Children who have outgrown plain building sets want to build something that moves and then make it do what they say. Parents and after-school clubs want one kit that a child of about eight can put together alone, without tools, take apart and build again. We need a programmable building-block robot: an upright two-wheeled figure with a face that can change its expression, a button on its chest and two arms that a hand can pose. The arms stay as they are put while it drives.

It is programmed from a tablet without a cable. It runs indoors, on tables and hard floors. Children will hold its wheels, push a lead into the wrong socket and load code that never ends. None of this may harm it, and one key must always stop it. It is a middle-priced product: cost matters, but joints that work loose would sink it. Processes and suppliers are open.

| Target or limit | Value |
|---|---|
| Kits a year | 30,000 |
| Height | at most 300 mm |
| Width, arms hanging | at most 200 mm |
| Depth, leads plugged in | at most 170 mm |
| Mass with cells | 720 g |
| Supply | 9 V, from cells that any shop sells |
| Play on one set of cells | 2 hours |
| Speed on the level, cells part used | at least 0.3 m/s |
| Slope that it stands on, facing any way, and climbs | 10 degrees |
| Stops, starts and reversals | stays upright |
| Wheel held by hand at full drive | no damage |
| Free sockets for later sensors | 2 |
| Toy safety | EN 71-1, IEC 62115 |

The designer's answer:

The drive needs little power. At 720 g the robot weighs 7.1 N. A 10 degree slope asks for 7.1 × sin 10° = 1.2 N, or about 0.02 N m at each of two 60 mm wheels. The hard cases are a child's hand on a wheel, a tall figure that stops suddenly, and a hundred joints that must not rattle.

**A grid that a motor fits into**

Studded bricks pull apart along one direction, and a tall figure that is picked up by its head gets pulled just that way. I choose square beams with holes through them both ways, joined by snap pins, so that beams can lock each other crosswise.

The pitch follows from the motor. A 130-size can is 15.1 mm over its flats. Two pitches of 8 mm leave 0.45 mm a side for a wall, which is nothing. Two pitches of 10 mm leave 2.45 mm. The figure comes to about 26 pitches, so a 12 mm pitch would make it 312 mm tall and break the limit. At 10 mm it stands 263 mm.

Beams are 9.9 mm square, with 5 mm holes counterbored to 6.6 mm. A plain 4.9 mm pin would leave play in every joint, and that adds up to a nodding head. Each frame pin therefore has four ribs that measure 5.08 mm over all and press in the hole. Pins are acetal, which springs well. Beams are ABS, cored from both faces down to a 1.4 mm web.

**Standing up and stopping**

Balancing on two wheels needs power and working code all the time, and the figure falls when the cells run out. I give it a tail with a bought 12 mm ball castor, 104 mm behind the axle. The wheels stand 106 mm apart. The controller with the cells is 70 mm wide and the motors in the base leave 10 mm between them, so it hangs on the back. That puts the centre of mass between wheels and castor. I estimate that it tips at about 21 degrees forward and 15 toward a rear quarter.

Nothing touches the floor ahead of the tyres, so speed has to stay modest. The motor runs at 12,000 rpm free at 9 V. A crown stage and three spur stages give 47.4 to 1, and a wheel straight on that would run at 0.8 m/s. I add an outside pair of 12 and 20 teeth. It brings the ratio to 79 and the wheel to 152 rpm, which is 0.48 m/s, and it carries the axle 20 mm forward of the motor's output. At 7.2 V the speed is 0.38 m/s.

**A held wheel**

Each wheel has its own motor, which also does the steering. Rated torque at the wheel is 79 × 0.7 × 2.2 mN m = 0.12 N m, six times what the slope needs. The driver limits each motor to 1.1 A, half its stall current, so a held wheel sees 79 × 0.7 × 7.5 mN m = 0.41 N m. Back through the outside pair that is 0.25 N m at the output gear, or 31 N on its 8 mm pitch radius. On a 4 mm face of module 0.5 with a form factor of 0.3, the tooth sees 31 / (4 × 0.5 × 0.3) = 52 MPa. That is too much for lasting comfort in acetal, so the output and compound gears and both cross axles are glass-filled nylon. The pinion, the crown and the outside pair are acetal. A resettable fuse at each motor trips if the hand stays on.

The gearbox is a two-part acetal case that serves as its own bearings. The wheel's axle runs right through its nose, borne at mouths 31 mm apart. A slit bush snaps on behind by thumb. The larger outside gear has a flange that laps the smaller one and keeps it on its axle.

Bare, that pair would lie open to a small finger in the 7.5 mm between frame and tyre. So a moulded tray lies against the frame, behind both gears and round them. Its sleeve is pressed by hand on the bearing of the motor's output, the gears shut it in, and its rim ends 1.4 mm short of the tyre.

**Arms, face and chest**

An arm weighs about 14 g, with its middle less than 50 mm from the shoulder: 0.014 × 9.81 × 0.05 = 7 N mm. A motor there would cost mass for nothing. One sprung C-shaped pin through two bent arm beams and the upright gives about 50 N mm of friction by my estimate, which holds the pose and still turns by hand.

The face is two bought 20.2 mm dot matrices behind a smoked window, with a black mask round them. The chest button works a 1.6 N tactile switch.

**Cells, leads and the stop key**

A 9 V block holds about half an ampere-hour, and driving takes about 0.7 A, so it would be flat within the hour. Six AA cells give the same voltage, and two hours of steady driving ask 1.4 Ah of them. They weigh 6 × 23 = 138 g. Their door hooks in at the top and closes with one captive screw, as IEC 62115 asks.

Leads are flat six-core, with latching modular plugs at the controller. There are six ports: two for motors, one each for face and chest, and two free. All are wired alike, and the motor ways are open at the sensor ports, so a wrong plug does no harm. The motor leads have a moulded collar trapped between case and lid, which takes a pull. The stop key pulls down the motor drivers, the supply's hold line and the processor's reset directly, whatever code is loaded.

**Making and building**

A kit has 34 straight beams and about a hundred pins, so the yearly count is about a million beams and three million pins. Everything plastic is injection moulded. The shapes follow from that: draft both ways from a beam's middle, two slides for its cross holes, 1.6 mm walls in the panels, and motor-case bores that all lie along the pull. The bent beam has one cross hole at a slant that no slide can reach, so it is drilled in a jig. The tyre is pressed in natural rubber and stretched over the hub.

The factory closes the motor modules, head, chest button and controller with screws. The child builds each half of the base while its inner face is open: motor, gear cover, gears, wheel, then bush. The halves are joined, the tail goes on, and the torso, arms, panels and head follow. The controller goes on last, so its leads plug in from outside and it comes off first for service.

**Check against the brief**

- Height: met, 263 mm.
- Width with arms hanging: met, 173 mm over the hands.
- Depth: met, about 145 mm from the tyres to the castor's socket; the plugged leads stay inside that.
- Mass: missed. 720 g is the budget, and I estimate about 810 g as made, with 5 g for the two gear covers. The 90 g too many are two thirds of what the cells weigh, and I see no cheap way to save them, so I ask the buyer: will 810 g do? 
- Supply: met, six AA cells in series.
- Two hours: to be tested. Steady driving asks 1.4 Ah, and alkaline AA cells give about 1.5 Ah at 0.5 A but less at 0.7 A, so it probably falls short; play with pauses is easier. If that falls short too, the current must come down.
- Speed: not shown yet. At 7.2 V it is 0.38 m/s running free, but 0.31 m/s at the motors' rated torque, before the driver's losses; to be tested under load. Under 0.3 m/s, the outside pair must gear down less.
- Slope: climbing is met on torque, even at 810 g; grip is to be tested, since the castor takes part of the weight off the driven wheels. I estimate that it tips at 15 degrees at the worst quarter, and with no brake it may creep downhill; both to be tested. If it creeps, the controller must hold the wheels by the motors' Hall sensors, or the drive needs a brake.
- Stops and starts: by estimate a full-speed stop pitches it 9 degrees and it falls back on its tail; to be tested. A sudden reversal from full speed would tip it, so the controller has to ramp that, whatever code is loaded. This stays open until tests show it upright; otherwise it needs a skid ahead of the tyres.
- Held wheel: the current limit, the fuse and the nylon teeth are there for it; to be tested.
- Free sockets: met, two.
- Tablet without a cable: planned, by a Bluetooth module on the main board. It isn't in the model yet, and the link is to be tested.
- Building without tools: met but for the battery door, which closes with a screw. I ask the buyer whether an adult may fit the cells with a screwdriver. By estimate each gear cover takes about 100 N to press home, which is much for a child of eight; its 0.06 mm grip must be eased, and the new fit is to be tested.
- Arms that stay put: by estimate the friction is seven times the arm's own moment; to be tested.
- Joints that stay tight: the ribbed pins are there for it; wear over many rebuilds is to be tested.
- Wrong sockets and endless code: the wiring and the stop key are there for them; to be tested.
- EN 71-1 and IEC 62115: to be tested. The outside gear pair beside the wheel can press with 33 N, so a finger there is my first worry. The cover leaves no opening over 4 mm toward the mesh but the hub's 5 mm pin holes, at the price of one more moulded piece a side; a test finger has to confirm that it keeps out. The child fits this cover, and the gears run without it too, so one left out bares the mesh. The building steps must warn of that, and whether the standard accepts it is open. If not, the drive must be changed so that it can't run without the cover.
- 30,000 a year: moulding suits it; tools and piece prices are not costed, so the middle price is still to be worked out.

Two more points remain. The castor's cover clears the floor by 4 mm, which is fine on hard floors and poor on deep carpet. The shoulder pin is a plastic spring under constant squeeze, so its friction will fade somewhat with time. An ageing test must show that it stays above the arm's 7 N mm, or the pin needs a steel spring.

design.py (build123d, millimetres) builds the pieces and their assembly, and ends with product, the parts list, where each made piece names the folder of its shop programs. Its other words: bodies: what moves as one, the first standing still; joins: how the copies of a body hold; joints: a tree, each at 0 in the pose drawn; flexible: thin and springy; stops: copies that meet at the end of a range; couples: gears, screws, belts and cables; rolls: how it runs on the floor; cables: drawn only; order: each copy with the way it comes from, and how far; show: about six seconds of the product at work; along: threaded on before the wire is fixed; yearly: how many are made in a year; spec: the ratings, loads, sizes and flows of such a product; drives: what moves each axis; tools: tool points with their payload. Part 1 of 3:

FILE: design.py
"""Two-wheeled figure built from a programmable pin-and-beam kit."""
import functools
import math

from build123d import *


# ---- The building system ----
PITCH = 10
HALF = PITCH / 2
PLAY = 0.05  # by which each face stands inside its cell
BEAM = PITCH - 2 * PLAY
BEAM_END_R = 3
BEAM_EDGE_R = 2
HOLE = 5
SEAT = 6.6  # counterbore for a pin's collar or lip
SEAT_DEPTH = 0.9
SOCKET = 8.9  # boss round a pin hole in a panel or case
WEB = 1.4  # floor between the corings of a beam
CORING = [(0.6, 1.6), (1.5, 3.2), (1.5, 3.7)]  # one quarter of the I between two holes
DRAFT = 0.7
BORE_DRAFT = 0.55  # the least, so that a pin's ribs bear up to the mouths of a beam's hole
WALL = 1.6
RIB = 1.3
BENT_ANGLE = 180 - math.degrees(math.atan2(4, 3))  # the 3-4-5 bend of the arm beams
BENT_LEGS = 6, 3  # holes, the corner counted in both
ANGLE_LEGS = 7, 5

PIN_D = 4.9
PIN_RIBS = 5.08, 0.6  # diameter over the four friction ribs that take the play out of every joint, and their radius
FRICTION_PIN = 5.2, 3.7  # outside and bore of a C-section that springs against all three beams with about 0.05 N m
PIN_BORE = 2.8
PIN_SLIT = 1.3
PIN_SLIT_LENGTH = 8
LIP = 0.45  # above the pin, a side
LIP_RAMPS = 0.5, 0.3  # lengths of lead-in and back: about 20 N on, 30 N off
COLLAR = 6.2
COLLAR_LENGTH = 1.7

AXLE = 4.8  # cross axle
AXLE_RIB = 1.8
AXLE_GRIP = 0.03  # a side, on the two flats of a cross bore
AXLE_PLAY = 0.03  # a side, in the rest of it
AXLE_HEAD = 9, 1.2
BUSH = 6.6, 4.5, 1.5  # diameter, length and slit of the clip on a wheel axle
BUSH_BEAD = 0.3, 0.35  # depth, and half its land
BUSH_RAMP = 30  # degrees, both flanks of the bead

# ---- Case screws: thread-forming 2.2 x 6.5 ----
SCREW_D = 2.2
SCREW_LENGTH = 6.5
SCREW_HOLE = 2.4
PILOT = 1.76
BOSS = 4.5
TOWER = 8
WELL = 5
SPIGOT = 1
SCREW_SEAT = 2.5

# ---- Leads and ports: flat six-core leads with 6P6C modular plugs (TIA-1096-A) ----
LEAD = 6.8, 2.4  # width and thickness of the jacket
CORE = 1  # 26 AWG
CELL_CORE = 1.4  # 22 AWG
LEAD_PITCH = 2
LEAD_WAIST = 9, 4  # of the strain relief that is moulded on a motor's lead
LEAD_FLANGE = 1.4  # its two flanges are so thick, and stand so far out
WAYS = 6
MODULAR = 9.65, 6.6, 10, 2.4  # the plug: width, height, length inside and outside its jack
LATCH = 6, 3.2, 0.7, 8  # width at the shoulders and of the lever, thickness, and the lever's length outside the jack
LATCH_RISE = 1.8  # at its shoulders, which catch behind the jack's lip
JACK_LIP = 1.2, 0.6  # thickness, and the depth of the catch
BOOT = 11, 7.4, 11  # the grip that is moulded on behind a plug
JACK = 13.2, 12.7, 16.5  # top entry: width, height, depth
SIDE_JACK = 13.2, 11.5, 18  # side entry, Amphenol 54601
JACK_AXIS = 1.1  # the plug lies so far off the middle, away from its latch
JACK_PITCH = 13.4
JACK_ROOM = 0.3  # between the row of rear ports and the rear shell
SIDE_JACK_PITCH = 14.6
JACK_LEGS = [((k - (WAYS - 1) / 2) * 1.27, 4 - 2.54 * (k % 2)) for k in range(WAYS)]  # from way 1, looking into the mouth with the latch down
JACK_PEGS = 10.16, -1.8, 2.4  # distance apart, place, hole
SIDE_JACK_PEGS = 7.88, 8.89, 3.25  # from the mouth, from way 1, hole
XH = 2.5, 4.9, 5.75, 7, 9.8  # JST XH: pitch, length beyond the pins, width, height, height with its plug
PH = 2, 5.95, 5, 6.6, 8.6  # JST PH, surface mount
PORT_WALL = 0.8

# ---- Curved panels: x along, y from the flat edge round to the rim, the face on z = 0 ----
PANEL_LENGTH = 50
PANEL_WIDTH = 30
PANEL_DEPTH = 20
PANEL_R = 16
PANEL_LEAN = 2  # draft of the skirt
PANEL_FLANGE = 4  # along the flat edge
NOTCH = 10, 4  # at each end of the rim
RELIEF = 2.2, 1.3  # width and depth of the bevel along the flat edge, beside each end hole
RUN_OUT = 1
NOSE_WIDTH = 20
NOSE_SLOTS = 28, 4.5, 2.4  # distance apart, place, size
DEEP_CORING = -1.2, 6.3, 3.6  # place from a deep end hole, and diameter
WING_STRAIGHT = 20
WING_TIP = 26, 15  # width and depth
WING_RAKE = 8  # of the tip
WING_HOLE = 15  # from the square end
VENT = 1.4, 3.6
VENT_PITCH = 2.8
VENT_AT = 42, 4.5
HOOD_LENGTH = 45.8
HOOD_WIDTH = 25
HOOD_NOTCH = 2

# ---- Wheels and tail ----
TYRE_R = 30
TREAD = 18.6
TYRE_WIDTH = 21
TYRE_WALL = 2.6
RIM_R = 19
TYRE_STRETCH = 0.6  # on the rim's radius
RIM_WIDTH = 19.4
RIM_RIDGE = 1.5  # between the tyre's beads
HUB_HOLES = 6
HUB_RIB = 1.1, 4.2  # from each ring to the rim: thickness, and height from the middle of the web
HUB_WEB_AT = 3.5
HUB_BOSS = 8
HUB_FACE = 9
TRACK = 106
DRIVE_TEETH = 12, 20  # on the motor; on the wheel
DRIVE_MODULE = 1.25
DRIVE_WIDTH = 4.6
DRIVE_FLANGE = 12.4, 1  # radius and thickness; it laps the motor's gear and keeps that and its axle in
DRIVE_PLAY = 0.4  # between that flange and the motor's gear
DRIVE_AT = 36.8  # the gears' inner face, from the middle of the robot
DRIVE_POCKET = 4, 8, 4  # radii and depth
MOTOR_GEAR = DRIVE_WIDTH - DRIVE_PLAY, 0.9  # width, and the floor of its blind bore
COVER = 1.2, 0.8, 8, 0.06  # round both gears: wall, room at their tips, length of the sleeve on the output's bearing, and its grip on the diameter
HUB_BACK = DRIVE_AT + DRIVE_WIDTH + DRIVE_FLANGE[1] - TRACK / 2
WHEEL_AXLE = 61.6
TAIL_WIDTH = 70
TAIL_LENGTH = 50
TAIL_HEIGHT = 20
TAIL_BAR = 10.8  # behind the motors
TAIL_SOCKETS = [(x, y) for x in (-30, 30) for y in (-20, -10)]
CASTOR_BALL = 12  # press-in ball castor
CASTOR_CUP = 18, 9.5  # diameter and height
CASTOR_RIM = 22, 2
CASTOR_OUT = 6.5  # from its seat to the floor
CASTOR_LIP = 2.5  # from its seat to the cover's edge
CASTOR_GRIP = 0.08  # on the diameter
CASTOR_LAND = 5.3, 7.3  # above its seat: the stretch of the socket that has no draft
CASTOR_AT = 0, TAIL_LENGTH / 2 - 1, CASTOR_OUT - 20

MOTOR_OUTLINE = [(-24.8, 3), (-2, 20), (53, 20), (73.6, 14)]
MOTOR_CORNER = 4
MOTOR_FACE = PITCH - PLAY
MOTOR_FLOOR = MOTOR_FACE - WALL
MOTOR_SOCKETS = [(x, y) for x in (0, 30) for y in (-15, 15)]
MOTOR_SCREWS = [(20.4, 15), (9.6, -15), (48, 15), (48, -15)]
WHEEL_BEARING = -DRIVE_MODULE * sum(DRIVE_TEETH) / 2, 0
SNOUT = 21.5  # both bearings stand proud of the base frame, so that the gears clear it and the floor of their cover
JOURNAL = 7.8
OUTPUT_BOSS = JOURNAL + 3.4  # round the output's bearing; the gears' cover presses on it
STUB = 3.8
RUN = 0.2  # play of a moulded journal
MODULE = 0.5
PINION_TEETH = 12
WHEEL_TEETH = 32
CROWN_TEETH = 30
SHIFT = 0.3
PRESSURE_ANGLE = 20
BACKLASH = 0.1  # in modules, off each gear
CENTRES = MODULE * (PINION_TEETH + WHEEL_TEETH) / 2
TRAIN_ANGLE = 25
GEAR_PIN = 2, 16
GEAR_BORE = 2.1
GEAR_POST = 4.1
END_PLAY = 0.15
WHEEL_WIDTH = 2
WHEEL_ROOM = 0.5  # round the tips of the second compound gear, where they pass a screw tower of the lid
COMPOUND_HEIGHT = 6.7
GATE_WELL = 3.1, 5.1, 0.4  # radii and depth of the groove that the gate's scar lies in
CROWN_FACE = 7.3, 8.4
CROWN_BACK = -5
CROWN_TOP = 0.5
GEAR_LEVELS = 0.85, -1.85, CROWN_BACK  # undersides, from the output toward the motor; wheels pass 0.7 apart and 0.85 over the crown, against 0.6 of float and tilt
OUTPUT_WHEEL = 3.55, 7.55
OUTPUT_POCKET = 5.9, 2.3  # radius and depth
OUTPUT_WELL = 2, 0.5  # diameter and depth of the dimple in the stub's end that the gate's scar lies in
MOTOR_AXLE = 18
MOTOR_AXLE_AT = DRIVE_AT + MOTOR_GEAR[0] - MOTOR_GEAR[1] - 15 - MOTOR_AXLE
PINION_LENGTH = 5
PINION_AT = 3.5  # from the can's face
CAN_AT = 40
CAN = 20.1, 15.1, 25  # size 130: diameter, flats, length
CAN_CAP = 5
CAN_BOSS = 6.1, 1.5
CAN_TABS = 6.6, 3  # from the axis, length
SHAFT = 2, 9, 31  # diameter, ahead of and behind the can's face
CRADLES = 42.5, 58
ENCODER = 26, 15.4, 1
ENCODER_AT = CAN[2] + CAN_BOSS[1] + 0.1
MAGNET = 13, 1.6, 4, 3  # disc and hub; the disc runs 0.6 over the Hall switches
LEAD_AT = 8  # along the sloping wall at the rear
RATIO = CROWN_TEETH / PINION_TEETH * (WHEEL_TEETH / PINION_TEETH) ** 3 * DRIVE_TEETH[1] / DRIVE_TEETH[0]  # 47.4 in the module, 79 at the wheel
MOTOR_RPM, MOTOR_RATED, MOTOR_STALL = 12000, 0.0022, 0.015  # free running, and N m, at 9 V
STALL_AMPS, LIMIT_AMPS = 2.2, 1.1  # the motor's own, and what its driver lets through
EFFICIENCY = 0.7

# ---- Head: z forward from the rim of the white shell, y up ----
HEAD = 89.4, 61.4, 24  # width, height, corner
HEAD_DEPTH = 13.5
HEAD_EDGE = 10
HEAD_WALL = 2
GROOVE = 0.8
STRAP = 1.2
BAND_WIDTH = 10.6
CLIP_WIDTH = 30
CLIP_SEAM = 0.5, 0.25  # width and depth of the line down its middle
BEZEL = 69, 41, 11
BEZEL_HEIGHT = 1.5
OPENING = 62.2, 34.2, 6
WINDOW = 56.5, 29, 4.5
WINDOW_AT = 10.5
PANE = 1.5
BEZEL_POSTS = [(-33.6, 0), (33.6, 0)]
HEAD_SCREWS = [(x, y) for x in (-21, 21) for y in (-24.4, 24.4)]
MATRIX = 20.2, 6
MATRIX_AT = 14.5
DOT = 1.9
FACE_BOARD = 74, 40, 6
FACE_BOARD_AT = WINDOW_AT - MATRIX[1] - 0.3
BOARD = 1.6
BACK_BOX = 60 - 2 * PLAY, 40, 4
BACK_DEPTH = 18
CHIN = 29.8, 32
CHIN_FILLET = 0.5  # where it meets the box
NECK = 30, 20, 2

# ---- Chest sensor: z forward from its back ----
SENSOR_FLATS = 27.6
SENSOR_BODY = 29.6
SENSOR_FLANGE = 10.1, 11.3
SENSOR_FRONT = 18.2
FINGER = 16.4, 1.6
FINGER_ANGLES = 180, 60, -60
SENSOR_SOCKETS = [(0, -PITCH), (0, PITCH)]
SENSOR_SCREW_R = 11
SENSOR_SCREW_ANGLES = 30, 210
SENSOR_BOARD = 25.8, 1
BUTTON = 15
BUTTON_FLANGE = 16.8, 1
BUTTON_HEIGHT = 4.4
BUTTON_PLAY = 0.3  # so that the cap never holds the switch down
TACT = 6, 3.5, 4.3, 3.5  # body, its height, top of the stem, stem
TACT_TRAVEL = 0.25

CASE = 70 - 2 * PLAY, 107, 5
CASE_WALL = 1.8
CASE_EDGE = 2
FRONT_DEPTH = 15
REAR_DEPTH = 21
CASE_Z = 113.6  # its middle above the floor
CASE_SOCKETS = [z - CASE_Z for z in (75, 115, 155)]
CASE_HANGERS = [(x, z - CASE_Z) for x in (-30, 30) for z in (95, 135)]
CASE_SCREWS = [(x, y) for x in (-21, 21) for y in (-22.1, 21.7)]  # in the floor of the battery bay, between two cells; they clamp the board too
MAIN_BOARD = 65, 100, 3
MAIN_BOARD_AT = BOARD
BOARD_NOTCH = 12, 19  # from the middle, and width: a finger reaches the two inner plugs here
REAR_PORTS = [(side * (10.8 + k * JACK_PITCH), -45.1) for k in (0, 1) for side in (-1, 1)]  # two motors, then two free ports; under the battery door
TOP_PORTS = [(3.2 + k * SIDE_JACK_PITCH, CASE[1] / 2 + 1) for k in (0, 1)]  # the mouths for face and chest
PORT_WELL = 4.1, 30.9, -39.9  # from and to, each side of the door's screw, and its upper edge
PLUG_DRAW = 5.5
INNER_PORTS = [(BOARD_NOTCH[0] - XH[3], y) for y in (-4.5, 4.5)]  # side-entry headers for cells and speaker
SHROUD_AT = 2.2  # from their pins
SPEAKER_D = 20  # the loudspeaker as sold
SPEAKER_H = 4  # depth over all
SPEAKER_RIM = 1.6  # width of the gasket on the rim
SPEAKER_RIM_H = 0.5  # gasket thickness
SPEAKER_TRAY = 2  # basket depth, rim to floor
SPEAKER_FLOOR = 14.6  # diameter of the basket's floor
SPEAKER_CUP = 10  # magnet cup diameter
SPEAKER_VENT = 1.6  # vents in the floor
SPEAKER_STROKE = 0.5, 0.5  # seat under its rim, and hollow in the wall before its cone
SPEAKER_AT = 0, -2
GRILLE = 2.3, 3.5  # holes, and the step between their rings; a third of the cone lies open
KEYS_AT = -15.5
KEYS = -5.5, 5.5  # power and run; stop
KEY = 7, 4.2
KEY_AT = MAIN_BOARD_AT + 1.7
KEY_PAD = 21, 9.6, 0.9
KEY_WEB = 4, 1  # radius and height of the hollow under a key
PLUNGER = 3, 3.45  # all but touches its switch; the soft web takes up any error
KEY_SWITCH = 4.5, 2.6, 3.3, 0.75  # Alps SKRT: body, and the stem beyond it
KEY_SWITCH_AT = MAIN_BOARD[1] / 2 - KEY_SWITCH[1] / 2 - KEY_SWITCH[3]
CAP_HEIGHT = 3
CAP_WALL = 1.4
CAP_FOOT = 27.5, 5.8, 1.4  # from the middle, length, toe
CELL = 14.3, 50.3  # IEC LR6
CELLS = 6
CELL_PITCH = 14.6
BAY = 57, 88.2
BAY_AT = 7.1  # its middle; the case's top wall closes it
BAY_FLOOR = 4
BAY_WALL = 2.5, 1.4  # at the sides, and over the ports
CELL_AT = BAY_FLOOR + CELL[0] / 2
DOOR = 59.2, 89.4, 1.5
DOOR_TOP = BAY_AT + BAY[1] / 2 - 0.1
DOOR_TAB = 7.8
DOOR_SCREW = 0, -44.5
CAPTIVE = 2.5, 10, 4, 1.8, 4.7  # the door's screw, captive as IEC 62115 asks: thread, length, length of the thread, waist, head
CAPTIVE_HOLE = 2.7
RETAINER = 1.9, 6, 0.5  # bore, outside and thickness of the washer on its waist
INSERT = 3.5, 4  # brass, M2.5
TONGUES = -14, 14
TONGUE = 7, 1.8, 1.2, 1.4  # width, reach, thickness, drop below the door
TONGUE_SLOT = 7.6, 1.8
CONTACT = 0.4
CONTACT_DOME = 1
CONTACT_SLOT = 1
CONTACT_TAG = 3, 2.6
KEEPER = 4.4, 12

# ---- The figure ----
MOTOR_AT = 15, -WHEEL_BEARING[0], TYRE_R
SHOULDER_AT = 40, 30, 165
ARM_SPLAY = (BENT_ANGLE - 90) / 2
ARM_RANGE = -22.5, 110
HEAD_AT = 0, 17, 232
SENSOR_AT = 0, 5, 145
CASE_AT = 0, 60, CASE_Z
TAIL_AT = 0, 80, 20

LOW = Align.CENTER, Align.CENTER, Align.MIN
HIGH = Align.CENTER, Align.CENTER, Align.MAX
CUT = Mode.SUBTRACT
FLIP = Rot(X=180)


# ---- Features that many pieces share ----
def slope(height, degrees=DRAFT):
    return height * math.tan(math.radians(degrees))


def polar(length, degrees, start=(0, 0)):
    return start[0] + length * math.cos(math.radians(degrees)), start[1] + length * math.sin(math.radians(degrees))


def turned(*points):
    """A body of revolution about Z through (radius, z) points."""
    with BuildPart() as body:
        with BuildSketch(Plane.XZ):
            Polygon(*points, align=None)
        revolve(axis=Axis.Z)
    return body.part


def ring(inner, outer, low, high):
    return turned((inner / 2, low), (outer / 2, low), (outer / 2, high), (inner / 2, high))


def cone(d, root, tip):
    """A drafted round, d across at z = root and narrower toward z = tip."""
    return turned((0, root), (d / 2, root), (d / 2 - slope(abs(tip - root)), tip), (0, tip))


def rounded(width, height, corner=0, grow=0.0):
    with BuildSketch() as outline:
        if corner:
            RectangleRounded(width + 2 * grow, height + 2 * grow, max(corner + grow, 0.5))
        else:
            Rectangle(width + 2 * grow, height + 2 * grow)
    return outline.sketch


def drafted(outline, root, tip, edge=0.0, degrees=DRAFT):
    """The outline at z = root, drawn in by the draft toward z = tip, where its edge is rounded."""
    with BuildPart() as body:
        extrude(outline, abs(tip - root), taper=degrees)
        if edge > 0:
            fillet(body.faces().sort_by(Axis.Z)[-1].edges(), edge)
    return Pos(Z=root) * (body.part if tip > root else body.part.mirror(Plane.XY))


@functools.cache
def pin_hole(sunk=0.5):
    """The hole through one cell, along Z, counterbored at both ends; the upper counterbore runs on by sunk."""
    step = HALF - SEAT_DEPTH
    lower, upper = [[(HOLE / 2 + slope(step, BORE_DRAFT), way * step), (SEAT / 2, way * step), (SEAT / 2 + slope(end - step), way * end), (0, way * end)]
                    for way, end in ((-1, HALF + 0.5), (1, HALF + sunk))]
    return turned(*reversed(lower), (HOLE / 2, 0), *upper)


@functools.cache
def side_hole(beyond=0.5):
    """A pin hole from a wall's face at x = 0 inward; the pin's lip springs out behind its boss."""
    end = PITCH - SEAT_DEPTH + 0.1
    return Rot(Y=90) * turned((0, -beyond), (SEAT / 2 + slope(beyond + SEAT_DEPTH), -beyond), (SEAT / 2, SEAT_DEPTH),
                              (HOLE / 2 + slope(end - SEAT_DEPTH, BORE_DRAFT), SEAT_DEPTH), (HOLE / 2, end), (0, end))


@functools.cache
def side_boss(depth=HALF):
    """The boss round a side hole. It hangs from the floor, whose outer face lies so far above the hole."""
    top, radius = depth - 0.9, SOCKET / 2 - 0.2
    with BuildPart() as boss:
        with BuildSketch(Plane.YZ):
            with BuildLine():
                ThreePointArc((-radius, 0), (0, -radius), (radius, 0))
                Polyline((radius, 0), (radius + slope(top), top), (-radius - slope(top), top), (-radius, 0))
            make_face()
        extrude(amount=PITCH)
        split(bisect_by=Plane((SEAT_DEPTH - 0.2, 0, 0), z_dir=(1, 0, slope(1))))
        split(bisect_by=Plane((PITCH - SEAT_DEPTH, 0, 0), z_dir=(-1, 0, slope(1))))
    return boss.part


def screw_well(depth):
    """What is cut from a tower that stands on the seam z = 0: spigot recess, clearance hole and the well for the head."""
    recess = BOSS / 2 + 0.1
    return turned((0, -0.5), (recess, -0.5), (recess, SPIGOT), (SCREW_HOLE / 2, SPIGOT), (SCREW_HOLE / 2, SCREW_SEAT),
                  (WELL / 2, SCREW_SEAT), (WELL / 2 + slope(depth), depth + 1), (0, depth + 1))


def screw_boss(root, tip):
    return cone(BOSS + 2 * slope(abs(tip - root)), root, tip)


def corner_boss(length, width, root, tip):
    """A screw boss that runs on into a corner of its shell, so that no slit is left between them."""
    return drafted(rounded(length, width, BOSS / 2 - 0.2, slope(abs(tip - root))), root, tip)


def cross(grow=0.0):
    with BuildSketch() as section:
        Rectangle(2 * AXLE, AXLE_RIB + 2 * grow)
        Rectangle(AXLE_RIB + 2 * grow, 2 * AXLE)
        Circle(AXLE / 2 + grow, mode=Mode.INTERSECT)
    return section.sketch


def cross_bore(waist, mouth, degrees=BORE_DRAFT):
    """A bore whose two flats pinch one pair of a cross axle's ribs at z = waist, so that a hand slides it on. It opens toward z = mouth; a short one in a gear needs no draft."""
    opening = slope(abs(mouth - waist), degrees)
    with BuildSketch() as section:
        add(cross(opening + AXLE_PLAY))
        Rectangle(AXLE + 2 * (opening - AXLE_GRIP), 2 * AXLE, mode=Mode.INTERSECT)
    return drafted(section.sketch, mouth, waist, degrees=degrees)


# ---- Beams, pins and axles ----
@functools.cache
def coring():
    """The I-shaped pockets between two holes, one from each face."""
    right = [(x, -y) for x, y in reversed(CORING)] + CORING
    with BuildSketch() as outline:
        Polygon(*right, *[(-x, -y) for x, y in right], align=None)
    with BuildPart() as pockets:
        add(drafted(outline.sketch, HALF, WEB / 2))
        mirror(about=Plane.XY)
    return pockets.part


def leg(holes, angle=0):
    """The cells of a straight run of holes that starts at the origin."""
    return [Rot(Z=angle) * Pos(k * PITCH, 0) for k in range(holes)]


def perforated(outline, runs, crossed, ends):
    """A beam: its outline drafted both ways from the middle, rounded ends, a hole in each cell of its runs, cross holes and corings."""
    with BuildPart() as edges:
        with BuildSketch(Plane.XZ):
            with Locations((HALF, 0)):
                Rectangle(PITCH, 2 * PITCH)
            with Locations((BEAM / 2 - PITCH + PLAY, 0)):
                RectangleRounded(2 * PITCH, PITCH + 0.2, BEAM_EDGE_R, mode=CUT)
        extrude(amount=HALF + 1, both=True)
    with BuildPart() as beam:
        extrude(outline, BEAM / 2, taper=DRAFT)
        mirror(about=Plane.XY)
        with Locations(*ends):
            add(edges.part, mode=CUT)
        with Locations(*runs[0], *[cell for run in runs[1:] for cell in run[1:]]):
            add(pin_hole(), mode=CUT)
        with Locations(*crossed):
            add(pin_hole(), rotation=(90, 0, 0), mode=CUT)
        with Locations(*[cell * Pos(HALF, 0) for run in runs for cell in run[:-1]]):
            add(coring(), mode=CUT)
    return beam.part


def beam_cells(holes):
    return [Pos((1 - holes) * HALF, 0) * cell for cell in leg(holes)]


@functools.cache
def make_beam(holes):
    cells = beam_cells(holes)
    return perforated(rounded((holes - 1) * PITCH + BEAM, BEAM, BEAM_END_R), [cells], cells, [cells[0] * Rot(Z=180), cells[-1]])


def two_legs(holes, angle, radii):
    """The outline of a beam with a round corner; radii are those of its two ends."""
    side = BEAM / 2
    mitre = side / math.sin(math.radians(angle / 2))
    tips = [[polar(side, turn + way, polar((count - 1) * PITCH + side, turn)) for way in (-90, 90)] for count, turn in zip(holes, (0, angle))]
    heel = polar(-mitre, angle / 2)
    with BuildSketch() as outline:
        Polygon(heel, *tips[0], polar(mitre, angle / 2), *tips[1], align=None)
        for corners, radius in zip(([heel], *tips), (side, *radii)):
            fillet([outline.vertices().sort_by_distance(corner)[0] for corner in corners], radius)
    return outline.sketch


ANGLE_RUNS = leg(ANGLE_LEGS[0]), leg(ANGLE_LEGS[1], 90)
ANGLE_CROSSED = ANGLE_RUNS[0][2:], ANGLE_RUNS[1][1:]
BENT_RUNS = leg(BENT_LEGS[0]), leg(BENT_LEGS[1], BENT_ANGLE)
BENT_CROSSED = BENT_RUNS[0][1:]
BENT_DRILLED = BENT_RUNS[1][1] * Rot(X=90)  # no slide pulls at this slant: drilled and countersunk


def make_angle_beam():
    outline = two_legs(ANGLE_LEGS, 90, (BEAM_END_R, BEAM_END_R))
    return perforated(outline, ANGLE_RUNS, sum(ANGLE_CROSSED, []), [run[-1] for run in ANGLE_RUNS])


def bent_blank():
    outline = two_legs(BENT_LEGS, BENT_ANGLE, (BEAM_END_R, HALF - 0.2))  # the shoulder end is round, so that it can swing
    return perforated(outline, BENT_RUNS, BENT_CROSSED, [BENT_RUNS[0][-1]])


def make_bent_beam():
    with BuildPart() as beam:
        add(bent_blank())
        for way in (Rot(), FLIP):
            with Locations(BENT_DRILLED * way * Pos(Z=BEAM / 2)):
                CounterSinkHole(HOLE / 2, SEAT / 2, HALF + 1, 90)
    return beam.part


def pin_bore(cells, bore, beyond=1):
    """Two drafted cores that meet in the middle of a pin."""
    reach = cells * HALF + beyond
    waist = bore / 2 - slope(cells * HALF)
    return Pos(Z=(cells - 2) * HALF) * turned((0, -reach), (waist + slope(reach), -reach), (waist, 0), (waist + slope(reach), reach), (0, reach))


def slit_pin(cells, diameter=PIN_D, bore=PIN_BORE, ribbed=True):
    """A pin along Z. Its collar lies on the origin, one cell below it and the other cells above; each end has two fingers with a ramped lip."""
    reach, (lead, back) = PITCH - 0.05, LIP_RAMPS
    length = (cells - 2) * PITCH + 2 * (reach - lead)
    ends = [Pos(Z=(cells - 2) * PITCH + reach), Pos(Z=-reach) * FLIP]
    with BuildPart() as lip:
        with BuildSketch(Plane.XY.offset(-lead)) as crest:
            SlotOverall(PIN_D + 2 * LIP, PIN_D - 0.1)
        for ramp in (lead, -back):
            extrude(crest.sketch, ramp, taper=math.degrees(math.atan2(LIP + 0.03, abs(ramp))))
    with BuildPart() as body:
        with Locations((0, 0, (cells - 2) * HALF)):
            Cylinder(diameter / 2, length)
            if ribbed:
                with PolarLocations(PIN_RIBS[0] / 2 - PIN_RIBS[1], 4, 45):
                    Cylinder(PIN_RIBS[1], length)
        Cylinder(COLLAR / 2, COLLAR_LENGTH)
        with Locations(*ends):
            add(lip.part)
            Box(PIN_SLIT, COLLAR, PIN_SLIT_LENGTH, align=HIGH, mode=CUT)
        add(pin_bore(cells, bore), mode=CUT)
    return body.part


def make_short_pin():
    return slit_pin(2)


def make_long_pin():
    return slit_pin(3)


def make_friction_pin():
    with BuildPart() as pin:
        add(slit_pin(3, *FRICTION_PIN, ribbed=False))
        with Locations((0, COLLAR / 2, HALF)):
            Box(PIN_SLIT, COLLAR, 3 * PITCH, mode=CUT)
    return pin.part


def cross_axle(length):
    lead = 0.5
    with BuildPart() as axle:
        extrude(cross(), length)
        add(turned((0, 0), (AXLE / 2 - lead, 0), (AXLE / 2 + lead, 2 * lead), (AXLE / 2 + lead, length - 2 * lead), (AXLE / 2 - lead, length), (0, length)), mode=Mode.INTERSECT)
    return axle.part


def make_motor_axle():
    return cross_axle(MOTOR_AXLE)


def bead(grow=0.0):
    """The section of the ridge inside the bush, with a ramp each way; grown, it is the axle's groove."""
    crest, land, flank = AXLE / 2 - BUSH_BEAD[0] - grow, BUSH_BEAD[1] + 2 * grow, 1
    foot = crest + slope(flank, BUSH_RAMP)
    return (foot, -land - flank), (crest, -land), (crest, land), (foot, land + flank)


def make_wheel_axle():
    with BuildPart() as axle:
        add(cross_axle(WHEEL_AXLE + 1))
        with Locations((0, 0, WHEEL_AXLE)):
            Cylinder(AXLE_HEAD[0] / 2, AXLE_HEAD[1], align=LOW)
        chamfer(axle.edges().group_by(Axis.Z)[-1], 0.3)
        with Locations((0, 0, BUSH[1] / 2)):
            add(turned(*bead(0.05)), mode=CUT)
    return axle.part


def make_bush():
    with BuildPart() as bush:
        add(ring(AXLE + RUN, BUSH[0], -BUSH[1] / 2, BUSH[1] / 2))
        add(turned(*bead()))
        with Locations((-BUSH[0] / 2, 0)):
            Box(BUSH[0], BUSH[2], BUSH[1], mode=CUT)
    return bush.part


# ---- Curved panels ----
def crown(widths, inset=0.0, beyond=0.0):
    """The room under a panel's face, inset from it, through (x, width) stations; it runs on past the ends and the flat edge by beyond."""
    stations = list(widths)
    for end, near, way in ((0, 1, -1), (-1, -2, 1)):
        (x0, w0), (x1, w1) = widths[end], widths[near]
        stations[end] = x0 + way * beyond, w0 + way * beyond * (w1 - w0) / (x1 - x0)
    with BuildPart() as room:
        for x, width in stations:
            with BuildSketch(Plane.YZ.offset(x)) as section:
                skirt = width - PLAY - inset
                Polygon((-beyond, -inset), (-beyond, -2 * PANEL_DEPTH), (skirt + slope(PANEL_DEPTH, PANEL_LEAN), -2 * PANEL_DEPTH),
                        (skirt - slope(PANEL_DEPTH - inset, PANEL_LEAN), -inset), align=None)
                fillet(section.vertices().group_by(Axis.Y)[-1].sort_by(Axis.X)[-1], PANEL_R - inset)
        loft(ruled=True)
    return room.part


def under_rim(rim):
    """All that lies behind a panel's rim, which runs through (x, depth) points."""
    far = 4 * PANEL_DEPTH
    line = [(rim[0][0] - far, rim[0][1]), *rim, (rim[-1][0] + far, rim[-1][1])]
    with BuildPart() as room:
        with BuildSketch(Plane.XZ):
            Polygon(*[(x, PLAY - depth) for x, depth in line], (line[-1][0], -far), (line[0][0], -far), align=None)
        extrude(amount=far, both=True)
    return room.part


def notched(length, depth):
    step, high = length / 2 - NOTCH[0], PANEL_DEPTH - depth
    return [(-step - 1, high), (1 - step, PANEL_DEPTH), (step - 1, PANEL_DEPTH), (step + 1, high)]


def straight(length, width):
    return [(-length / 2, width), (length / 2, width)]


def end_socket(end, y, depth=HALF):
    """The place of a side hole in the end of a panel, -1 or 1."""
    return Pos(end * PANEL_LENGTH / 2, y, -depth) * Rot(Z=90 + 90 * end)


def deep_corings(ends, beyond=0.5):
    """What hollows the wedge between the panel's curve and each end hole that lies deep under it."""
    y, z, d = DEEP_CORING
    return [Pos(0, y, z) * end * Rot(Y=90) * cone(d + 2 * slope(beyond), -beyond, PITCH - SEAT_DEPTH + 0.1) for end in ends if end.position.Z < -PITCH]


def relief(x, length):
    """The bevel on the flat edge, so far each way from x; it runs out at 45 degrees."""
    width, depth = RELIEF
    with BuildPart() as bevel:
        with BuildSketch(Plane.YZ.offset(x)):
            Polygon((-width, depth), (-width, -2 * depth), (2 * width, depth), align=None)
        extrude(amount=length + width, both=True)
        for way in (-1, 1):
            split(bisect_by=Plane((x + way * length, 0, 0), z_dir=(-way, 0, 1)))
    return bevel.part


def wing(hand):
    """A panel that tapers toward x = hand * 25, with a web in its square end."""
    end = PANEL_LENGTH / 2
    rows = [(-end, PANEL_WIDTH, PANEL_DEPTH), (WING_STRAIGHT - end, PANEL_WIDTH, PANEL_DEPTH), (end, *WING_TIP)]
    rows = sorted((hand * x, width, depth) for x, width, depth in rows)
    return dict(widths=[row[:2] for row in rows], rim=[row[::2] for row in rows], ends=[end_socket(-hand, HALF)],
                cell=(hand * (WING_HOLE - end), PANEL_WIDTH - HALF, HALF - PANEL_DEPTH), web=-hand, reliefs=[(-hand * end, WING_STRAIGHT)])


CHEST = dict(widths=straight(PANEL_LENGTH, PANEL_WIDTH), rim=notched(PANEL_LENGTH, NOTCH[1]), cell=(0, HALF, -HALF),
             ends=[end_socket(end, y) for end in (-1, 1) for y in (HALF, 3 * HALF)], reliefs=[(end * PANEL_LENGTH / 2, NOTCH[0]) for end in (-1, 1)])
NOSE = dict(widths=straight(PANEL_LENGTH, NOSE_WIDTH), rim=straight(PANEL_LENGTH, PANEL_DEPTH), cell=None,
            ends=[end_socket(end, at, at) for end in (-1, 1) for at in (HALF, 3 * HALF)])  # two pins at each end, so that it can't turn
HOOD = dict(widths=straight(HOOD_LENGTH, HOOD_WIDTH), rim=notched(HOOD_LENGTH, HOOD_NOTCH), cell=(0, HOOD_WIDTH - HALF, HALF - PANEL_DEPTH), ends=[])


def panel(widths, rim, cell, ends, web=0, reliefs=()):
    """A curved panel with a flange along its flat edge, a pin hole in one cell of its face and pin holes in its ends."""
    length = widths[-1][0] - widths[0][0]
    with BuildPart() as inside:
        with Locations((0, WALL / 2)):
            add(drafted(rounded(length + 2, WALL), 0, -PANEL_FLANGE))
        if web:
            with Locations((web * (length - WALL) / 2, PANEL_WIDTH / 2)):
                add(drafted(rounded(WALL + 0.6, PANEL_WIDTH + 2), 0, -PANEL_DEPTH - 1))
            with Locations((0, 0, -PITCH)):
                add(drafted(rounded(2 * length, PANEL_WIDTH), -PITCH - 2, 0, degrees=20), mode=CUT)  # room for the beams behind
        if cell:
            with Locations(cell[:2]):
                add(cone(SOCKET + slope(-2 * cell[2]), 0, cell[2] - BEAM / 2))
        for end in ends:
            add(end * side_boss(-end.position.Z))
        add(crown(widths, WALL / 2, 2), mode=Mode.INTERSECT)
    with BuildPart() as shell:
        add(crown(widths, 0, 1))
        add(crown(widths, WALL, 2), mode=CUT)
        add(inside.part)
        with Locations((0, PANEL_WIDTH + PLAY)):
            add(drafted(rounded(length - 2 * PLAY, 2 * PANEL_WIDTH), 0.5, -PANEL_DEPTH - 1), mode=Mode.INTERSECT)
        add(under_rim(rim), mode=CUT)
        if cell:
            with Locations(cell):
                add(pin_hole(PITCH + 1), mode=CUT)
                if cell[2] < -HALF:  # down in the curve the counterbore runs out sideways and leaves no feather edge
                    add(Pos(0, RUN_OUT) * cone(SEAT + slope(2 * PITCH), 3 * HALF, HALF - SEAT_DEPTH), mode=CUT)
        for hollow in (*[end * side_hole() for end in ends], *deep_corings(ends), *[relief(*stretch) for stretch in reliefs]):
            add(hollow, mode=CUT)
        if web:
            rake = math.radians(WING_RAKE)
            split(bisect_by=Plane((-web * (length / 2 - PLAY), 0, 0), z_dir=(web * math.cos(rake), -math.sin(rake), slope(1))))
    return shell.part


def make_chest_panel():
    return panel(**CHEST)


def make_nose_panel():
    apart, y, size = NOSE_SLOTS
    with BuildPart() as nose:
        add(panel(**NOSE))
        with Locations((0, y)), GridLocations(apart, 0, 2, 1):
            Box(size, size, 3 * WALL, mode=CUT)
    return nose.part


def make_head_panel():
    return panel(**HOOD)


@functools.cache
def make_waist_panel(hand):
    return panel(**wing(hand))


def make_shoulder_panel(hand):
    with BuildPart() as shoulder:
        add(make_waist_panel(hand))
        with Locations((hand * (VENT_AT[0] - PANEL_LENGTH / 2), VENT_AT[1])), GridLocations(VENT_PITCH, 0, 3, 1):
            Box(*VENT, 3 * WALL, mode=CUT)
    return shoulder.part


# ---- Wheels and tail ----
def tyre_form(inset=0.0):
    shoulder, side, crest = TREAD / 2 - inset, TYRE_WIDTH / 2 - inset, TYRE_R - inset
    bead = RIM_WIDTH / 2 + 0.4 - inset
    foot = RIM_R - TYRE_STRETCH - inset
    with BuildPart() as form:
        with BuildSketch(Plane.XZ) as section:
            with BuildLine():
                ThreePointArc((crest - 0.5, -shoulder), (crest, 0), (crest - 0.5, shoulder))
                ThreePointArc((crest - 0.5, shoulder), ((crest + foot) / 2, side), (foot, bead))
                Line((foot, bead), (foot, -bead))
                ThreePointArc((foot, -bead), ((crest + foot) / 2, -side), (crest - 0.5, -shoulder))
            make_face()
            fillet(section.vertices().group_by(Axis.X)[-1], 1)
        revolve(axis=Axis.Z)
    return form.part


def make_tyre():
    with BuildPart() as tyre:
        add(tyre_form())
        add(tyre_form(TYRE_WALL), mode=CUT)
    return tyre.part


def make_hub():
    edge, ridge, web = RIM_WIDTH / 2, RIM_WIDTH / 2 - TYRE_WALL + 0.3, HUB_WEB_AT
    inner, crest = RIM_R - 1.3, RIM_R + RIM_RIDGE
    with BuildPart() as hub:
        add(turned((0, web - WALL / 2), (inner - 0.3, web - WALL / 2), (inner, -edge), (RIM_R, -edge), (RIM_R, -ridge), (crest - 0.2, -ridge), (crest, web),
                   (crest - 0.1, ridge), (RIM_R, ridge), (RIM_R, edge), (inner, edge), (inner - 0.8, web + WALL / 2), (0, web + WALL / 2)))
        for end in (HUB_BACK, HUB_FACE):
            add(cone(HUB_BOSS, web, end))
            add(cross_bore(web, end), mode=CUT)
        with Locations((0, 0, web)), PolarLocations(PITCH, HUB_HOLES):
            for way in (-1, 1):
                add(cone(SOCKET, 0, way * BEAM / 2))
                add(Pos((RIM_R - PITCH + HALF - 1.4) / 2, 0) * drafted(rounded(RIM_R - PITCH - HALF + 0.6, HUB_RIB[0]), 0, way * HUB_RIB[1]))
            add(pin_hole(), mode=CUT)
    return hub.part


def tail_form(inset=0.0):
    with BuildSketch() as outline:
        add(rounded(TAIL_WIDTH, TAIL_LENGTH, 2, -PLAY - inset))
        with Locations((0, -TAIL_BAR)):
            add(rounded(TAIL_WIDTH - 2 * PITCH, TAIL_LENGTH, 1, 0.1 + inset), mode=CUT)
    return drafted(outline.sketch, -2 if inset else 0, TAIL_HEIGHT - PLAY - inset)


def make_tail():
    """The blue yoke behind the motors, with the socket of the ball castor under it."""
    top, cup, seat = TAIL_HEIGHT - WALL / 2, CASTOR_CUP[0], CASTOR_AT[2]
    bore, (low, high) = cup - CASTOR_GRIP, [seat + z for z in CASTOR_LAND]
    with BuildPart() as socket:  # a cup under the yoke, which runs on inside it as a curved rib
        add(tail_form(WALL / 2))
        Box(2 * TAIL_LENGTH, 2 * TAIL_LENGTH, -seat, align=HIGH)
        with Locations(CASTOR_AT[:2]):
            add(cone(cup + 2 * WALL + 2 * slope(top - seat), top, seat), mode=Mode.INTERSECT)
    with BuildPart() as hollow:
        with Locations(CASTOR_AT[:2]):
            add(cone(bore, high, TAIL_HEIGHT))
        add(tail_form(WALL), mode=Mode.INTERSECT)
        with Locations(CASTOR_AT[:2]):
            add(turned((0, seat), (bore / 2 + 0.5, seat), (bore / 2 + slope(low - seat - 0.5), seat + 0.5), (bore / 2, low), (bore / 2, high),
                       (bore / 2 - slope(-WALL - high), -WALL), (0, -WALL)))
    with BuildPart() as tail:
        add(tail_form())
        add(tail_form(WALL), mode=CUT)
        with Locations(*TAIL_SOCKETS):
            add(cone(SOCKET, top, TAIL_HEIGHT - BEAM))
            add(Pos(Z=TAIL_HEIGHT - HALF) * pin_hole(), mode=CUT)
        add(socket.part)
        add(hollow.part, mode=CUT)
    return tail.part


def make_castor_housing():
    """The steel cup; the bed of small balls that the large one runs on is inside it."""
    (cup, height), middle = CASTOR_CUP, CASTOR_BALL / 2 - CASTOR_OUT
    mouth = math.sqrt(CASTOR_BALL ** 2 / 4 - (middle + CASTOR_LIP) ** 2)
    with BuildPart() as housing:
        Cylinder(cup / 2, height, align=LOW)
        fillet(housing.edges().group_by(Axis.Z)[-1], cup * 0.12)
        Cylinder(CASTOR_RIM[0] / 2, CASTOR_RIM[1], align=HIGH)
        Cone(mouth + 0.9, cup / 2 + 0.5, CASTOR_LIP, align=HIGH)  # the cover that keeps the ball in
        with Locations((0, 0, middle)):
            Sphere(CASTOR_BALL / 2 + 0.1, mode=CUT)
    return housing.part


def make_castor_ball():
    with BuildPart() as ball:
        with Locations((0, 0, CASTOR_BALL / 2 - CASTOR_OUT)):
            Sphere(CASTOR_BALL / 2)
    return ball.part


# ---- Gears ----
def flank_angle(teeth, module, shift, radius):
    """Half the angle that an involute tooth fills at that radius."""
    pressure = math.radians(PRESSURE_ANGLE)
    roll = math.acos(min(module * teeth / 2 * math.cos(pressure) / radius, 1))
    return math.degrees((math.pi / 2 + 2 * shift * math.tan(pressure) - BACKLASH) / teeth + math.tan(pressure) - pressure - math.tan(roll) + roll)


@functools.cache
def toothed(teeth, module=MODULE, shift=0.0):
    """An involute gear's outline, with a tooth on +X."""
    pitch = module * teeth / 2
    root, tip = pitch - module * (1.25 - shift), pitch + module * (1 + shift)
    start = max(pitch * math.cos(math.radians(PRESSURE_ANGLE)), root)
    flank = [(r, flank_angle(teeth, module, shift, r)) for r in (start, (start + tip) / 2, tip)]
    foot = flank[0][1]
    with BuildSketch() as outline:
        with BuildLine():
            for k in range(teeth):
                at, on = 360 * k / teeth, 360 * (k + 1) / teeth
                for way in (-1, 1):
                    ThreePointArc(*[polar(r, at + way * angle) for r, angle in flank])
                    if start > root:
                        Line(polar(root, at + way * foot), polar(start, at + way * foot))
                Line(polar(tip, at - flank[2][1]), polar(tip, at + flank[2][1]))
                Line(polar(root, at + foot), polar(root, on - foot))
        make_face()
    return outline.sketch


def crown_tooth():
    """At each radius the crown's tooth is the rack that rolls with the motor's pinion there."""
    tip, root = MODULE * (PINION_TEETH / 2 + SHIFT - 0.9), MODULE * (PINION_TEETH / 2 + SHIFT + 1.25)
    with BuildPart() as tooth:
        for radius in CROWN_FACE:
            rolling = radius * PINION_TEETH / CROWN_TEETH
            lean = math.tan(math.acos(MODULE * PINION_TEETH / 2 * math.cos(math.radians(PRESSURE_ANGLE)) / rolling))
            half = rolling * math.radians(180 / PINION_TEETH - flank_angle(PINION_TEETH, MODULE, SHIFT, rolling)) - BACKLASH * MODULE / 2
            side = [(half + (depth - rolling) * lean, -depth) for depth in (root, tip)]
            with BuildSketch(Plane.YZ.offset(radius)):
                Polygon(*side, *[(-y, z) for y, z in reversed(side)], align=None)
        loft(ruled=True)
    return tooth.part, -root


def make_crown_gear():
    tooth, disc = crown_tooth()
    with BuildPart() as gear:
        add(ring(0, 2 * CROWN_FACE[1] + 0.2, CROWN_BACK, disc))
        with PolarLocations(0, CROWN_TEETH):
            add(tooth)
        extrude(Pos(Z=disc) * toothed(PINION_TEETH, shift=SHIFT), CROWN_TOP - disc)
        Hole(GEAR_BORE / 2)
    return gear.part


def make_compound_gear():
    with BuildPart() as gear:
        extrude(toothed(WHEEL_TEETH, shift=-SHIFT), WHEEL_WIDTH)
        extrude(toothed(PINION_TEETH, shift=SHIFT), COMPOUND_HEIGHT)
        add(ring(2 * GATE_WELL[0], 2 * GATE_WELL[1], 0, GATE_WELL[2]), mode=CUT)
        Hole(GEAR_BORE / 2)
    return gear.part


def make_output_gear():
    low, high = OUTPUT_WHEEL
    pocket, depth = OUTPUT_POCKET
    with BuildPart() as gear:
        extrude(Pos(Z=low) * toothed(WHEEL_TEETH, shift=-SHIFT), high - low)
        add(cone(2 * pocket, high, high - depth), mode=CUT)
        add(cone(JOURNAL, high - depth, SNOUT))
        add(cone(STUB, low, END_PLAY - MOTOR_FLOOR))
        add(cone(OUTPUT_WELL[0], END_PLAY - MOTOR_FLOOR, END_PLAY - MOTOR_FLOOR + OUTPUT_WELL[1]), mode=CUT)
        add(cross_bore(MOTOR_AXLE_AT, SNOUT), mode=CUT)
    return gear.part


def make_pinion():
    with BuildPart() as pinion:
        extrude(toothed(PINION_TEETH, shift=SHIFT), PINION_LENGTH)
        Hole(SHAFT[0] / 2 - 0.02)
    return pinion.part


def make_drive_gear():
    """The wheel's gear; its teeth stand on the flange."""
    inner, outer, depth = DRIVE_POCKET
    with BuildPart() as gear:
        extrude(toothed(DRIVE_TEETH[1], DRIVE_MODULE, -SHIFT), DRIVE_WIDTH)
        Cylinder(*DRIVE_FLANGE, align=HIGH)
        add(ring(2 * inner, 2 * outer, DRIVE_WIDTH - depth, DRIVE_WIDTH), mode=CUT)
        add(cross_bore(-DRIVE_FLANGE[1], DRIVE_WIDTH, 0), mode=CUT)
    return gear.part


def make_motor_gear():
    """Its bore is blind, so that it shuts the motor's axle in."""
    width, floor = MOTOR_GEAR
    with BuildPart() as gear:
        extrude(toothed(DRIVE_TEETH[0], DRIVE_MODULE, SHIFT), width)
        add(cross_bore(floor, width, 0), mode=CUT)
    return gear.part


def make_gear_cover():
    """A tray round the outside gears, in the motor's coordinates. It lies on the frame, and the gears shut it in."""
    wall, room, sleeve, grip = COVER
    low, high = 2 * PITCH, DRIVE_AT + MOTOR_GEAR[0] - MOTOR_AT[0]
    wells = [(at, 2 * (DRIVE_MODULE * (teeth / 2 + 1 + shift) + room + slope(high - low)))
             for at, teeth, shift in zip(((0, 0), WHEEL_BEARING), DRIVE_TEETH, (SHIFT, -SHIFT))]
    with BuildPart() as cover:
        for at, d in wells:
            with Locations(at):
                add(cone(d + 2 * wall, low, high))
        for at, d in wells:
            with Locations(at):
                add(cone(d, high, low + wall), mode=CUT)
        add(cone(OUTPUT_BOSS + 2 * wall, low + wall / 2, low - sleeve))
        add(cone(OUTPUT_BOSS - grip, MOTOR_FLOOR + 0.2, SNOUT), mode=CUT)
        with Locations(WHEEL_BEARING):
            add(ring(0, SOCKET, low - 1, SNOUT), mode=CUT)
    return cover.part


# ---- Motor module ----
ZIG = polar(CENTRES, TRAIN_ANGLE)
ZAG = ZIG[0] + math.sqrt(CENTRES ** 2 - 4 * ZIG[1] ** 2), -ZIG[1]
GEAR_AXES = ZIG, ZAG, polar(CENTRES, TRAIN_ANGLE, ZAG)
GEAR_TOPS = GEAR_LEVELS[0] + COMPOUND_HEIGHT, GEAR_LEVELS[1] + COMPOUND_HEIGHT, CROWN_TOP
GEAR_PIN_AT = MOTOR_FLOOR + 0.4 - GEAR_PIN[1]
CAN_PLANE = Plane((CAN_AT, 0, 0), x_dir=(0, 1, 0), z_dir=(-1, 0, 0))


def lead_notch(side):
    """The middle of the sloping wall where the lead leaves, x along it and y outward. There is one on each side; the lower one airs the motor."""
    (x0, y0), (x1, y1) = MOTOR_OUTLINE[-2:]
    return Rot(X=90 - 90 * side) * Pos(x0, y0) * Rot(Z=math.degrees(math.atan2(y1 - y0, x1 - x0))) * Pos(LEAD_AT, -WALL / 2)


def lead_gaps(side):
    """The halves of both notches in case (-1) or lid (1)."""
    return [lead_notch(way) * drafted(rounded(LEAD_WAIST[1] + 0.15, 2 * WALL), 0, way * side * LEAD_WAIST[0] / 2) for way in (-1, 1)]


def motor_form(side, inset=0.0):
    with BuildSketch() as outline:
        Polygon(*[(x, -y) for x, y in MOTOR_OUTLINE], *reversed(MOTOR_OUTLINE), align=None)
        fillet(outline.vertices(), MOTOR_CORNER)
        if inset:
            offset(amount=-inset)
    return drafted(outline.sketch, -side * bool(inset), side * (MOTOR_FACE - inset), 1.2 - inset)


def can_section(grow=0.0):
    with BuildSketch() as section:
        Circle(CAN[0] / 2 + grow)
        Rectangle(2 * CAN[0], CAN[1] + 2 * grow, mode=Mode.INTERSECT)
    return section.sketch


def motor_half(side):
    """What case (-1) and lid (1) have alike: shell, pin sockets, wheel bearing, the can's cradle and the lead's notches."""
    root = side * (MOTOR_FLOOR + 0.2)
    with BuildPart() as cradle:
        with Locations(*[(x, 0) for x in CRADLES]):
            add(drafted(rounded(RIB, CAN[0] + 4), root, 0))
        with Locations((CAN_AT - RIB / 2, 0), (CAN_AT + CAN[2] + END_PLAY + RIB / 2, 0)):
            add(drafted(rounded(RIB, CAN_BOSS[0] + 4), root, 0))
        extrude(CAN_PLANE * can_section(0.02), -CAN[2], mode=CUT)
        with Locations(CAN_PLANE):
            Cylinder(CAN_BOSS[0] / 2 + 0.03, 3 * CAN[2], mode=CUT)
    with BuildPart() as half:
        add(motor_form(side))
        add(motor_form(side, WALL), mode=CUT)
        add(cradle.part)
        with Locations(*MOTOR_SOCKETS, WHEEL_BEARING):
            add(cone(SOCKET, root, 0))
        with Locations(*[(x, y, side * HALF) for x, y in MOTOR_SOCKETS]):
            add(pin_hole(), mode=CUT)
        add(lead_gaps(side), mode=CUT)
    return half.part


def make_lead_collar():
    """The strain relief on a motor's lead, which runs along Y. Case and lid close round its waist."""
    width, thick = LEAD_WAIST
    with BuildPart() as collar:
        Box(thick, 2 * WALL, width)
        with GridLocations(0, WALL + RUN + LEAD_FLANGE, 1, 2):
            Box(thick + 2 * LEAD_FLANGE, LEAD_FLANGE, width + 2 * LEAD_FLANGE)
        with BuildSketch(Plane.XZ):
            SlotOverall(*LEAD, rotation=90)
        extrude(amount=PITCH, both=True, mode=CUT)
    return collar.part


def make_motor_case():
    root = -MOTOR_FLOOR - 0.2
    with BuildPart() as case:
        add(motor_half(-1))
        add(cone(STUB + 3, root, -4))
        add(cone(STUB + RUN - slope(PITCH), -4, -MOTOR_FLOOR), mode=CUT)
        for axis, level in zip(GEAR_AXES, GEAR_LEVELS):
            with Locations(axis):
                add(cone(GEAR_POST + slope(level - root), root, level - END_PLAY))
                add(ring(0, GEAR_PIN[0] - 0.04, GEAR_PIN_AT, level), mode=CUT)
        with Locations(*MOTOR_SCREWS):
            add(screw_boss(root, SPIGOT))
            add(cone(PILOT, SPIGOT, -MOTOR_FLOOR), mode=CUT)
        with Locations(WHEEL_BEARING):
            add(cone(AXLE + RUN + 2 * slope(PITCH), 0, -PITCH), mode=CUT)
    return case.part


def make_motor_lid():
    root = MOTOR_FLOOR + 0.2
    with BuildPart() as lid:
        add(motor_half(1))
        add(cone(OUTPUT_BOSS, root, SNOUT))
        add(cone(2 * OUTPUT_POCKET[0] + 1.6, root, OUTPUT_WHEEL[1] + END_PLAY))  # thrust face
        add(cone(JOURNAL + RUN, OUTPUT_WHEEL[1] - OUTPUT_POCKET[1], SNOUT), mode=CUT)
        for axis, level in zip(GEAR_AXES, GEAR_TOPS):
            with Locations(axis):
                add(cone(GEAR_POST + slope(root - level), root, level + END_PLAY))
                add(cone(GEAR_BORE + slope(root - level), level, GEAR_PIN_AT + GEAR_PIN[1] + RUN), mode=CUT)
        with Locations(*MOTOR_SCREWS):
            add(cone(TOWER, root, 0))
            add(screw_well(MOTOR_FACE), mode=CUT)
        with Locations(ZAG):
            add(cone(MODULE * (WHEEL_TEETH + 2 - 2 * SHIFT) + 2 * WHEEL_ROOM, 0, SPIGOT), mode=CUT)
        with Locations(WHEEL_BEARING):
            add(cone(SOCKET, root, SNOUT))
            add(cone(AXLE + RUN + 2 * slope(SNOUT), 0, SNOUT), mode=CUT)
    return lid.part


def make_motor_can():
    with BuildPart() as can:
        extrude(can_section(), CAN_CAP - CAN[2])
        fillet(can.faces().sort_by(Axis.Z)[-1].edges(), 0.9)
        extrude(Pos(Z=CAN_CAP - CAN[2]) * can_section(-0.5), -CAN_CAP)
        add(ring(0, CAN_BOSS[0], -CAN[2] - CAN_BOSS[1], CAN_BOSS[1]))
        with Locations((-CAN_TABS[0], 0, -CAN[2]), (CAN_TABS[0], 0, -CAN[2])):
            Box(0.4, 1.6, CAN_TABS[1], align=HIGH)
        Hole(SHAFT[0] / 2 + 0.02)
        add(ring(0, 12.1, CAN_CAP - CAN[2], -2), mode=CUT)  # the armature's room
    return can.part


def make_motor_rotor():
    with BuildPart() as rotor:
        add(ring(0, SHAFT[0], -SHAFT[2], SHAFT[1]))
        chamfer(rotor.edges().filter_by(GeomType.CIRCLE), 0.2)
        add(ring(0, 11.6, CAN_CAP - CAN[2] + 0.1, -2.1))
    return rotor.part


def make_magnet():
    disc, thick, hub, length = MAGNET
    bore = SHAFT[0] / 2 - 0.02
    return turned((bore, 0), (disc / 2, 0), (disc / 2, thick), (hub / 2, thick), (hub / 2, length), (bore, length))

ENCODER_PADS = [(ENCODER[0] / 2 - 2, (k - 2.5) * LEAD_PITCH) for k in range(6)]
ENCODER_HOLES = [(0, 0, SHAFT[0] + 1), (-CAN_TABS[0], 0, 1.9), (CAN_TABS[0], 0, 1.9)]


def bare_board(outline, thickness, holes):
    with BuildPart() as board:
        extrude(outline, thickness)
        for x, y, d in holes:
            with Locations((x, y)):
                Hole(d / 2)
    return board.part


def make_encoder_board():
    return bare_board(rounded(*ENCODER[:2], 1), ENCODER[2], ENCODER_HOLES)


def dowel(d, length):
    with BuildPart() as body:
        Cylinder(d / 2, length, align=LOW)
        chamfer(body.edges().filter_by(GeomType.CIRCLE), d / 10)
    return body.part


def make_screw():
    """Pan head thread-forming screw 2.2 x 6.5, cross recess."""
    with BuildPart() as screw:
        add(turned((0, -SCREW_LENGTH), (0.2, -SCREW_LENGTH), (SCREW_D / 2, 1.76 - SCREW_LENGTH), (SCREW_D / 2, 0), (2.1, 0), (2.1, 1.06), (1.4, 1.83), (0, 1.83)))
        with Locations((0, 0, 0.9)), PolarLocations(0, 2, angular_range=180):
            Box(2, 0.5, 1, align=LOW, mode=CUT)
    return screw.part


def make_door_screw():
    """A countersunk captive screw: its waist slides in the retainer until the thread is out of the insert."""
    d, length, thread, waist, head = CAPTIVE
    with BuildPart() as screw:
        add(turned((0, -length), (d / 2 - 0.3, -length), (d / 2, 0.3 - length), (d / 2, thread - length), (waist / 2, thread - length),
                   (waist / 2, (waist - head) / 2), (head / 2, 0), (0, 0)))
        with PolarLocations(0, 2, angular_range=180):
            Box(2.2, 0.5, 0.8, align=HIGH, mode=CUT)
    return screw.part


def make_retainer():
    return ring(*RETAINER[:2], 0, RETAINER[2])


def make_insert():
    return ring(CAPTIVE[0], INSERT[0], -INSERT[1], 0)


# ---- Head ----
@functools.cache
def head_form(grow=0.0):
    """The white shell's outside, grown by so much; it starts 1 behind the rim."""
    return drafted(rounded(*HEAD, grow), -1, HEAD_DEPTH + grow, HEAD_EDGE + grow, 1.5)


def strap_room(width, angle, start):
    """A strip from start outward at that angle. Its sides have draft, so it is widest at the rim."""
    return Rot(Z=angle) * Pos(start + HEAD[0] / 2, 0) * drafted(rounded(HEAD[0], width), 0, HEAD_DEPTH + 3)


def strap(width, angle, start):
    """A band that lies in a groove of the white shell and follows it round to the rim."""
    with BuildPart() as band:
        add(head_form(STRAP - GROOVE))
        add(strap_room(width, angle, start), mode=Mode.INTERSECT)
        add(head_form(-GROOVE), mode=CUT)
    return band.part


def make_head_shell():
    inner = HEAD_DEPTH - HEAD_WALL
    with BuildPart() as grooves:
        Box(2 * HEAD[0], BAND_WIDTH + 0.1, 3 * HEAD_DEPTH)
        Box(CLIP_WIDTH + 0.1, 2 * HEAD[1], 3 * HEAD_DEPTH)
        add(head_form(-GROOVE), mode=CUT)
    with BuildPart() as inside:
        add(drafted(rounded(*OPENING, RIB + 0.1), HEAD_DEPTH, FACE_BOARD_AT))  # collar round window and mask; the board bears on it
        with Locations(*HEAD_SCREWS):
            add(screw_boss(HEAD_DEPTH, WALL))
        add(head_form(0.3 - HEAD_WALL), mode=Mode.INTERSECT)
    with BuildPart() as shell:
        add(head_form())
        add(head_form(-HEAD_WALL), mode=CUT)
        split(bisect_by=Plane.XY)
        add(inside.part)
        add(grooves.part, mode=CUT)
        add(drafted(rounded(*OPENING, slope(HEAD_DEPTH)), 0, HEAD_DEPTH + 1), mode=CUT)
        with Locations(*BEZEL_POSTS):
            add(drafted(rounded(BOSS + 2, BOSS + 1), 0, HEAD_DEPTH + 1), mode=CUT)
        with Locations(*HEAD_SCREWS):
            add(cone(PILOT, WALL, inner - 2), mode=CUT)
    return shell.part


def make_bezel():
    """The grey frame and its two side bands. The face board is screwed to its posts."""
    top, pane = HEAD_DEPTH + BEZEL_HEIGHT, WINDOW_AT + PANE
    with BuildPart() as bezel:
        add(drafted(rounded(*BEZEL), HEAD_DEPTH, top, 0.8))
        add(drafted(rounded(*OPENING, -0.1), HEAD_DEPTH, pane))
        for angle in (0, 180):
            add(strap(BAND_WIDTH, angle, OPENING[0] / 2 - 1))
        with Locations(*BEZEL_POSTS):
            add(screw_boss(HEAD_DEPTH, FACE_BOARD_AT))
            add(cone(PILOT, FACE_BOARD_AT, pane), mode=CUT)
        extrude(rounded(*WINDOW), top, mode=CUT)
        add(drafted(rounded(*WINDOW, top - pane - 0.7), top, pane + 0.6, degrees=45), mode=CUT)
    return bezel.part


def make_head_clip():
    with BuildPart() as seam:
        Box(CLIP_SEAM[0], 2 * HEAD[1], 3 * HEAD_DEPTH)
        add(head_form(STRAP - GROOVE - CLIP_SEAM[1]), mode=CUT)
    with BuildPart() as clip:
        add(strap(CLIP_WIDTH, 90, BEZEL[1] / 2 + 0.05))
        add(seam.part, mode=CUT)
    return clip.part


def make_window():
    return drafted(rounded(*OPENING, -0.1), 0, PANE)


def mask_form(inset=0.0):
    return drafted(rounded(*OPENING, -0.1 - inset), -bool(inset), WINDOW_AT - FACE_BOARD_AT - 0.1 - inset)


def make_mask():
    with BuildPart() as mask:
        add(mask_form())
        add(mask_form(RIB), mode=CUT)
        with GridLocations(2 * MATRIX_AT, 0, 2, 1):
            Box(MATRIX[0] + 0.3, MATRIX[0] + 0.3, 3 * MATRIX[1], mode=CUT)
    return mask.part


def make_matrix():
    with BuildPart() as matrix:
        Box(MATRIX[0], MATRIX[0], MATRIX[1], align=LOW)
        with Locations((0, 0, MATRIX[1])), GridLocations(MATRIX[0] / 8, MATRIX[0] / 8, 8, 8):
            Cylinder(DOT / 2, 0.1, align=HIGH, mode=CUT)
    return matrix.part


def jack_pegs(x, y):
    return [(x + side * JACK_PEGS[0] / 2, y + JACK_PEGS[1], JACK_PEGS[2]) for side in (-1, 1)]


FACE_HOLES = [(x, y, SCREW_HOLE) for x, y in BEZEL_POSTS]


def make_face_board():
    return bare_board(rounded(*FACE_BOARD), BOARD, FACE_HOLES + jack_pegs(0, 0))


BACK_SOCKETS = [Pos(side * 3 * PITCH, y, BACK_DEPTH - HALF) * Rot(Z=90 + 90 * side) for side in (-1, 1) for y in (-HALF, HALF)]
NECK_SOCKETS = [Pos(x, -CHIN[1], BACK_DEPTH - HALF) * Rot(Z=90) for x in (-PITCH, PITCH)]
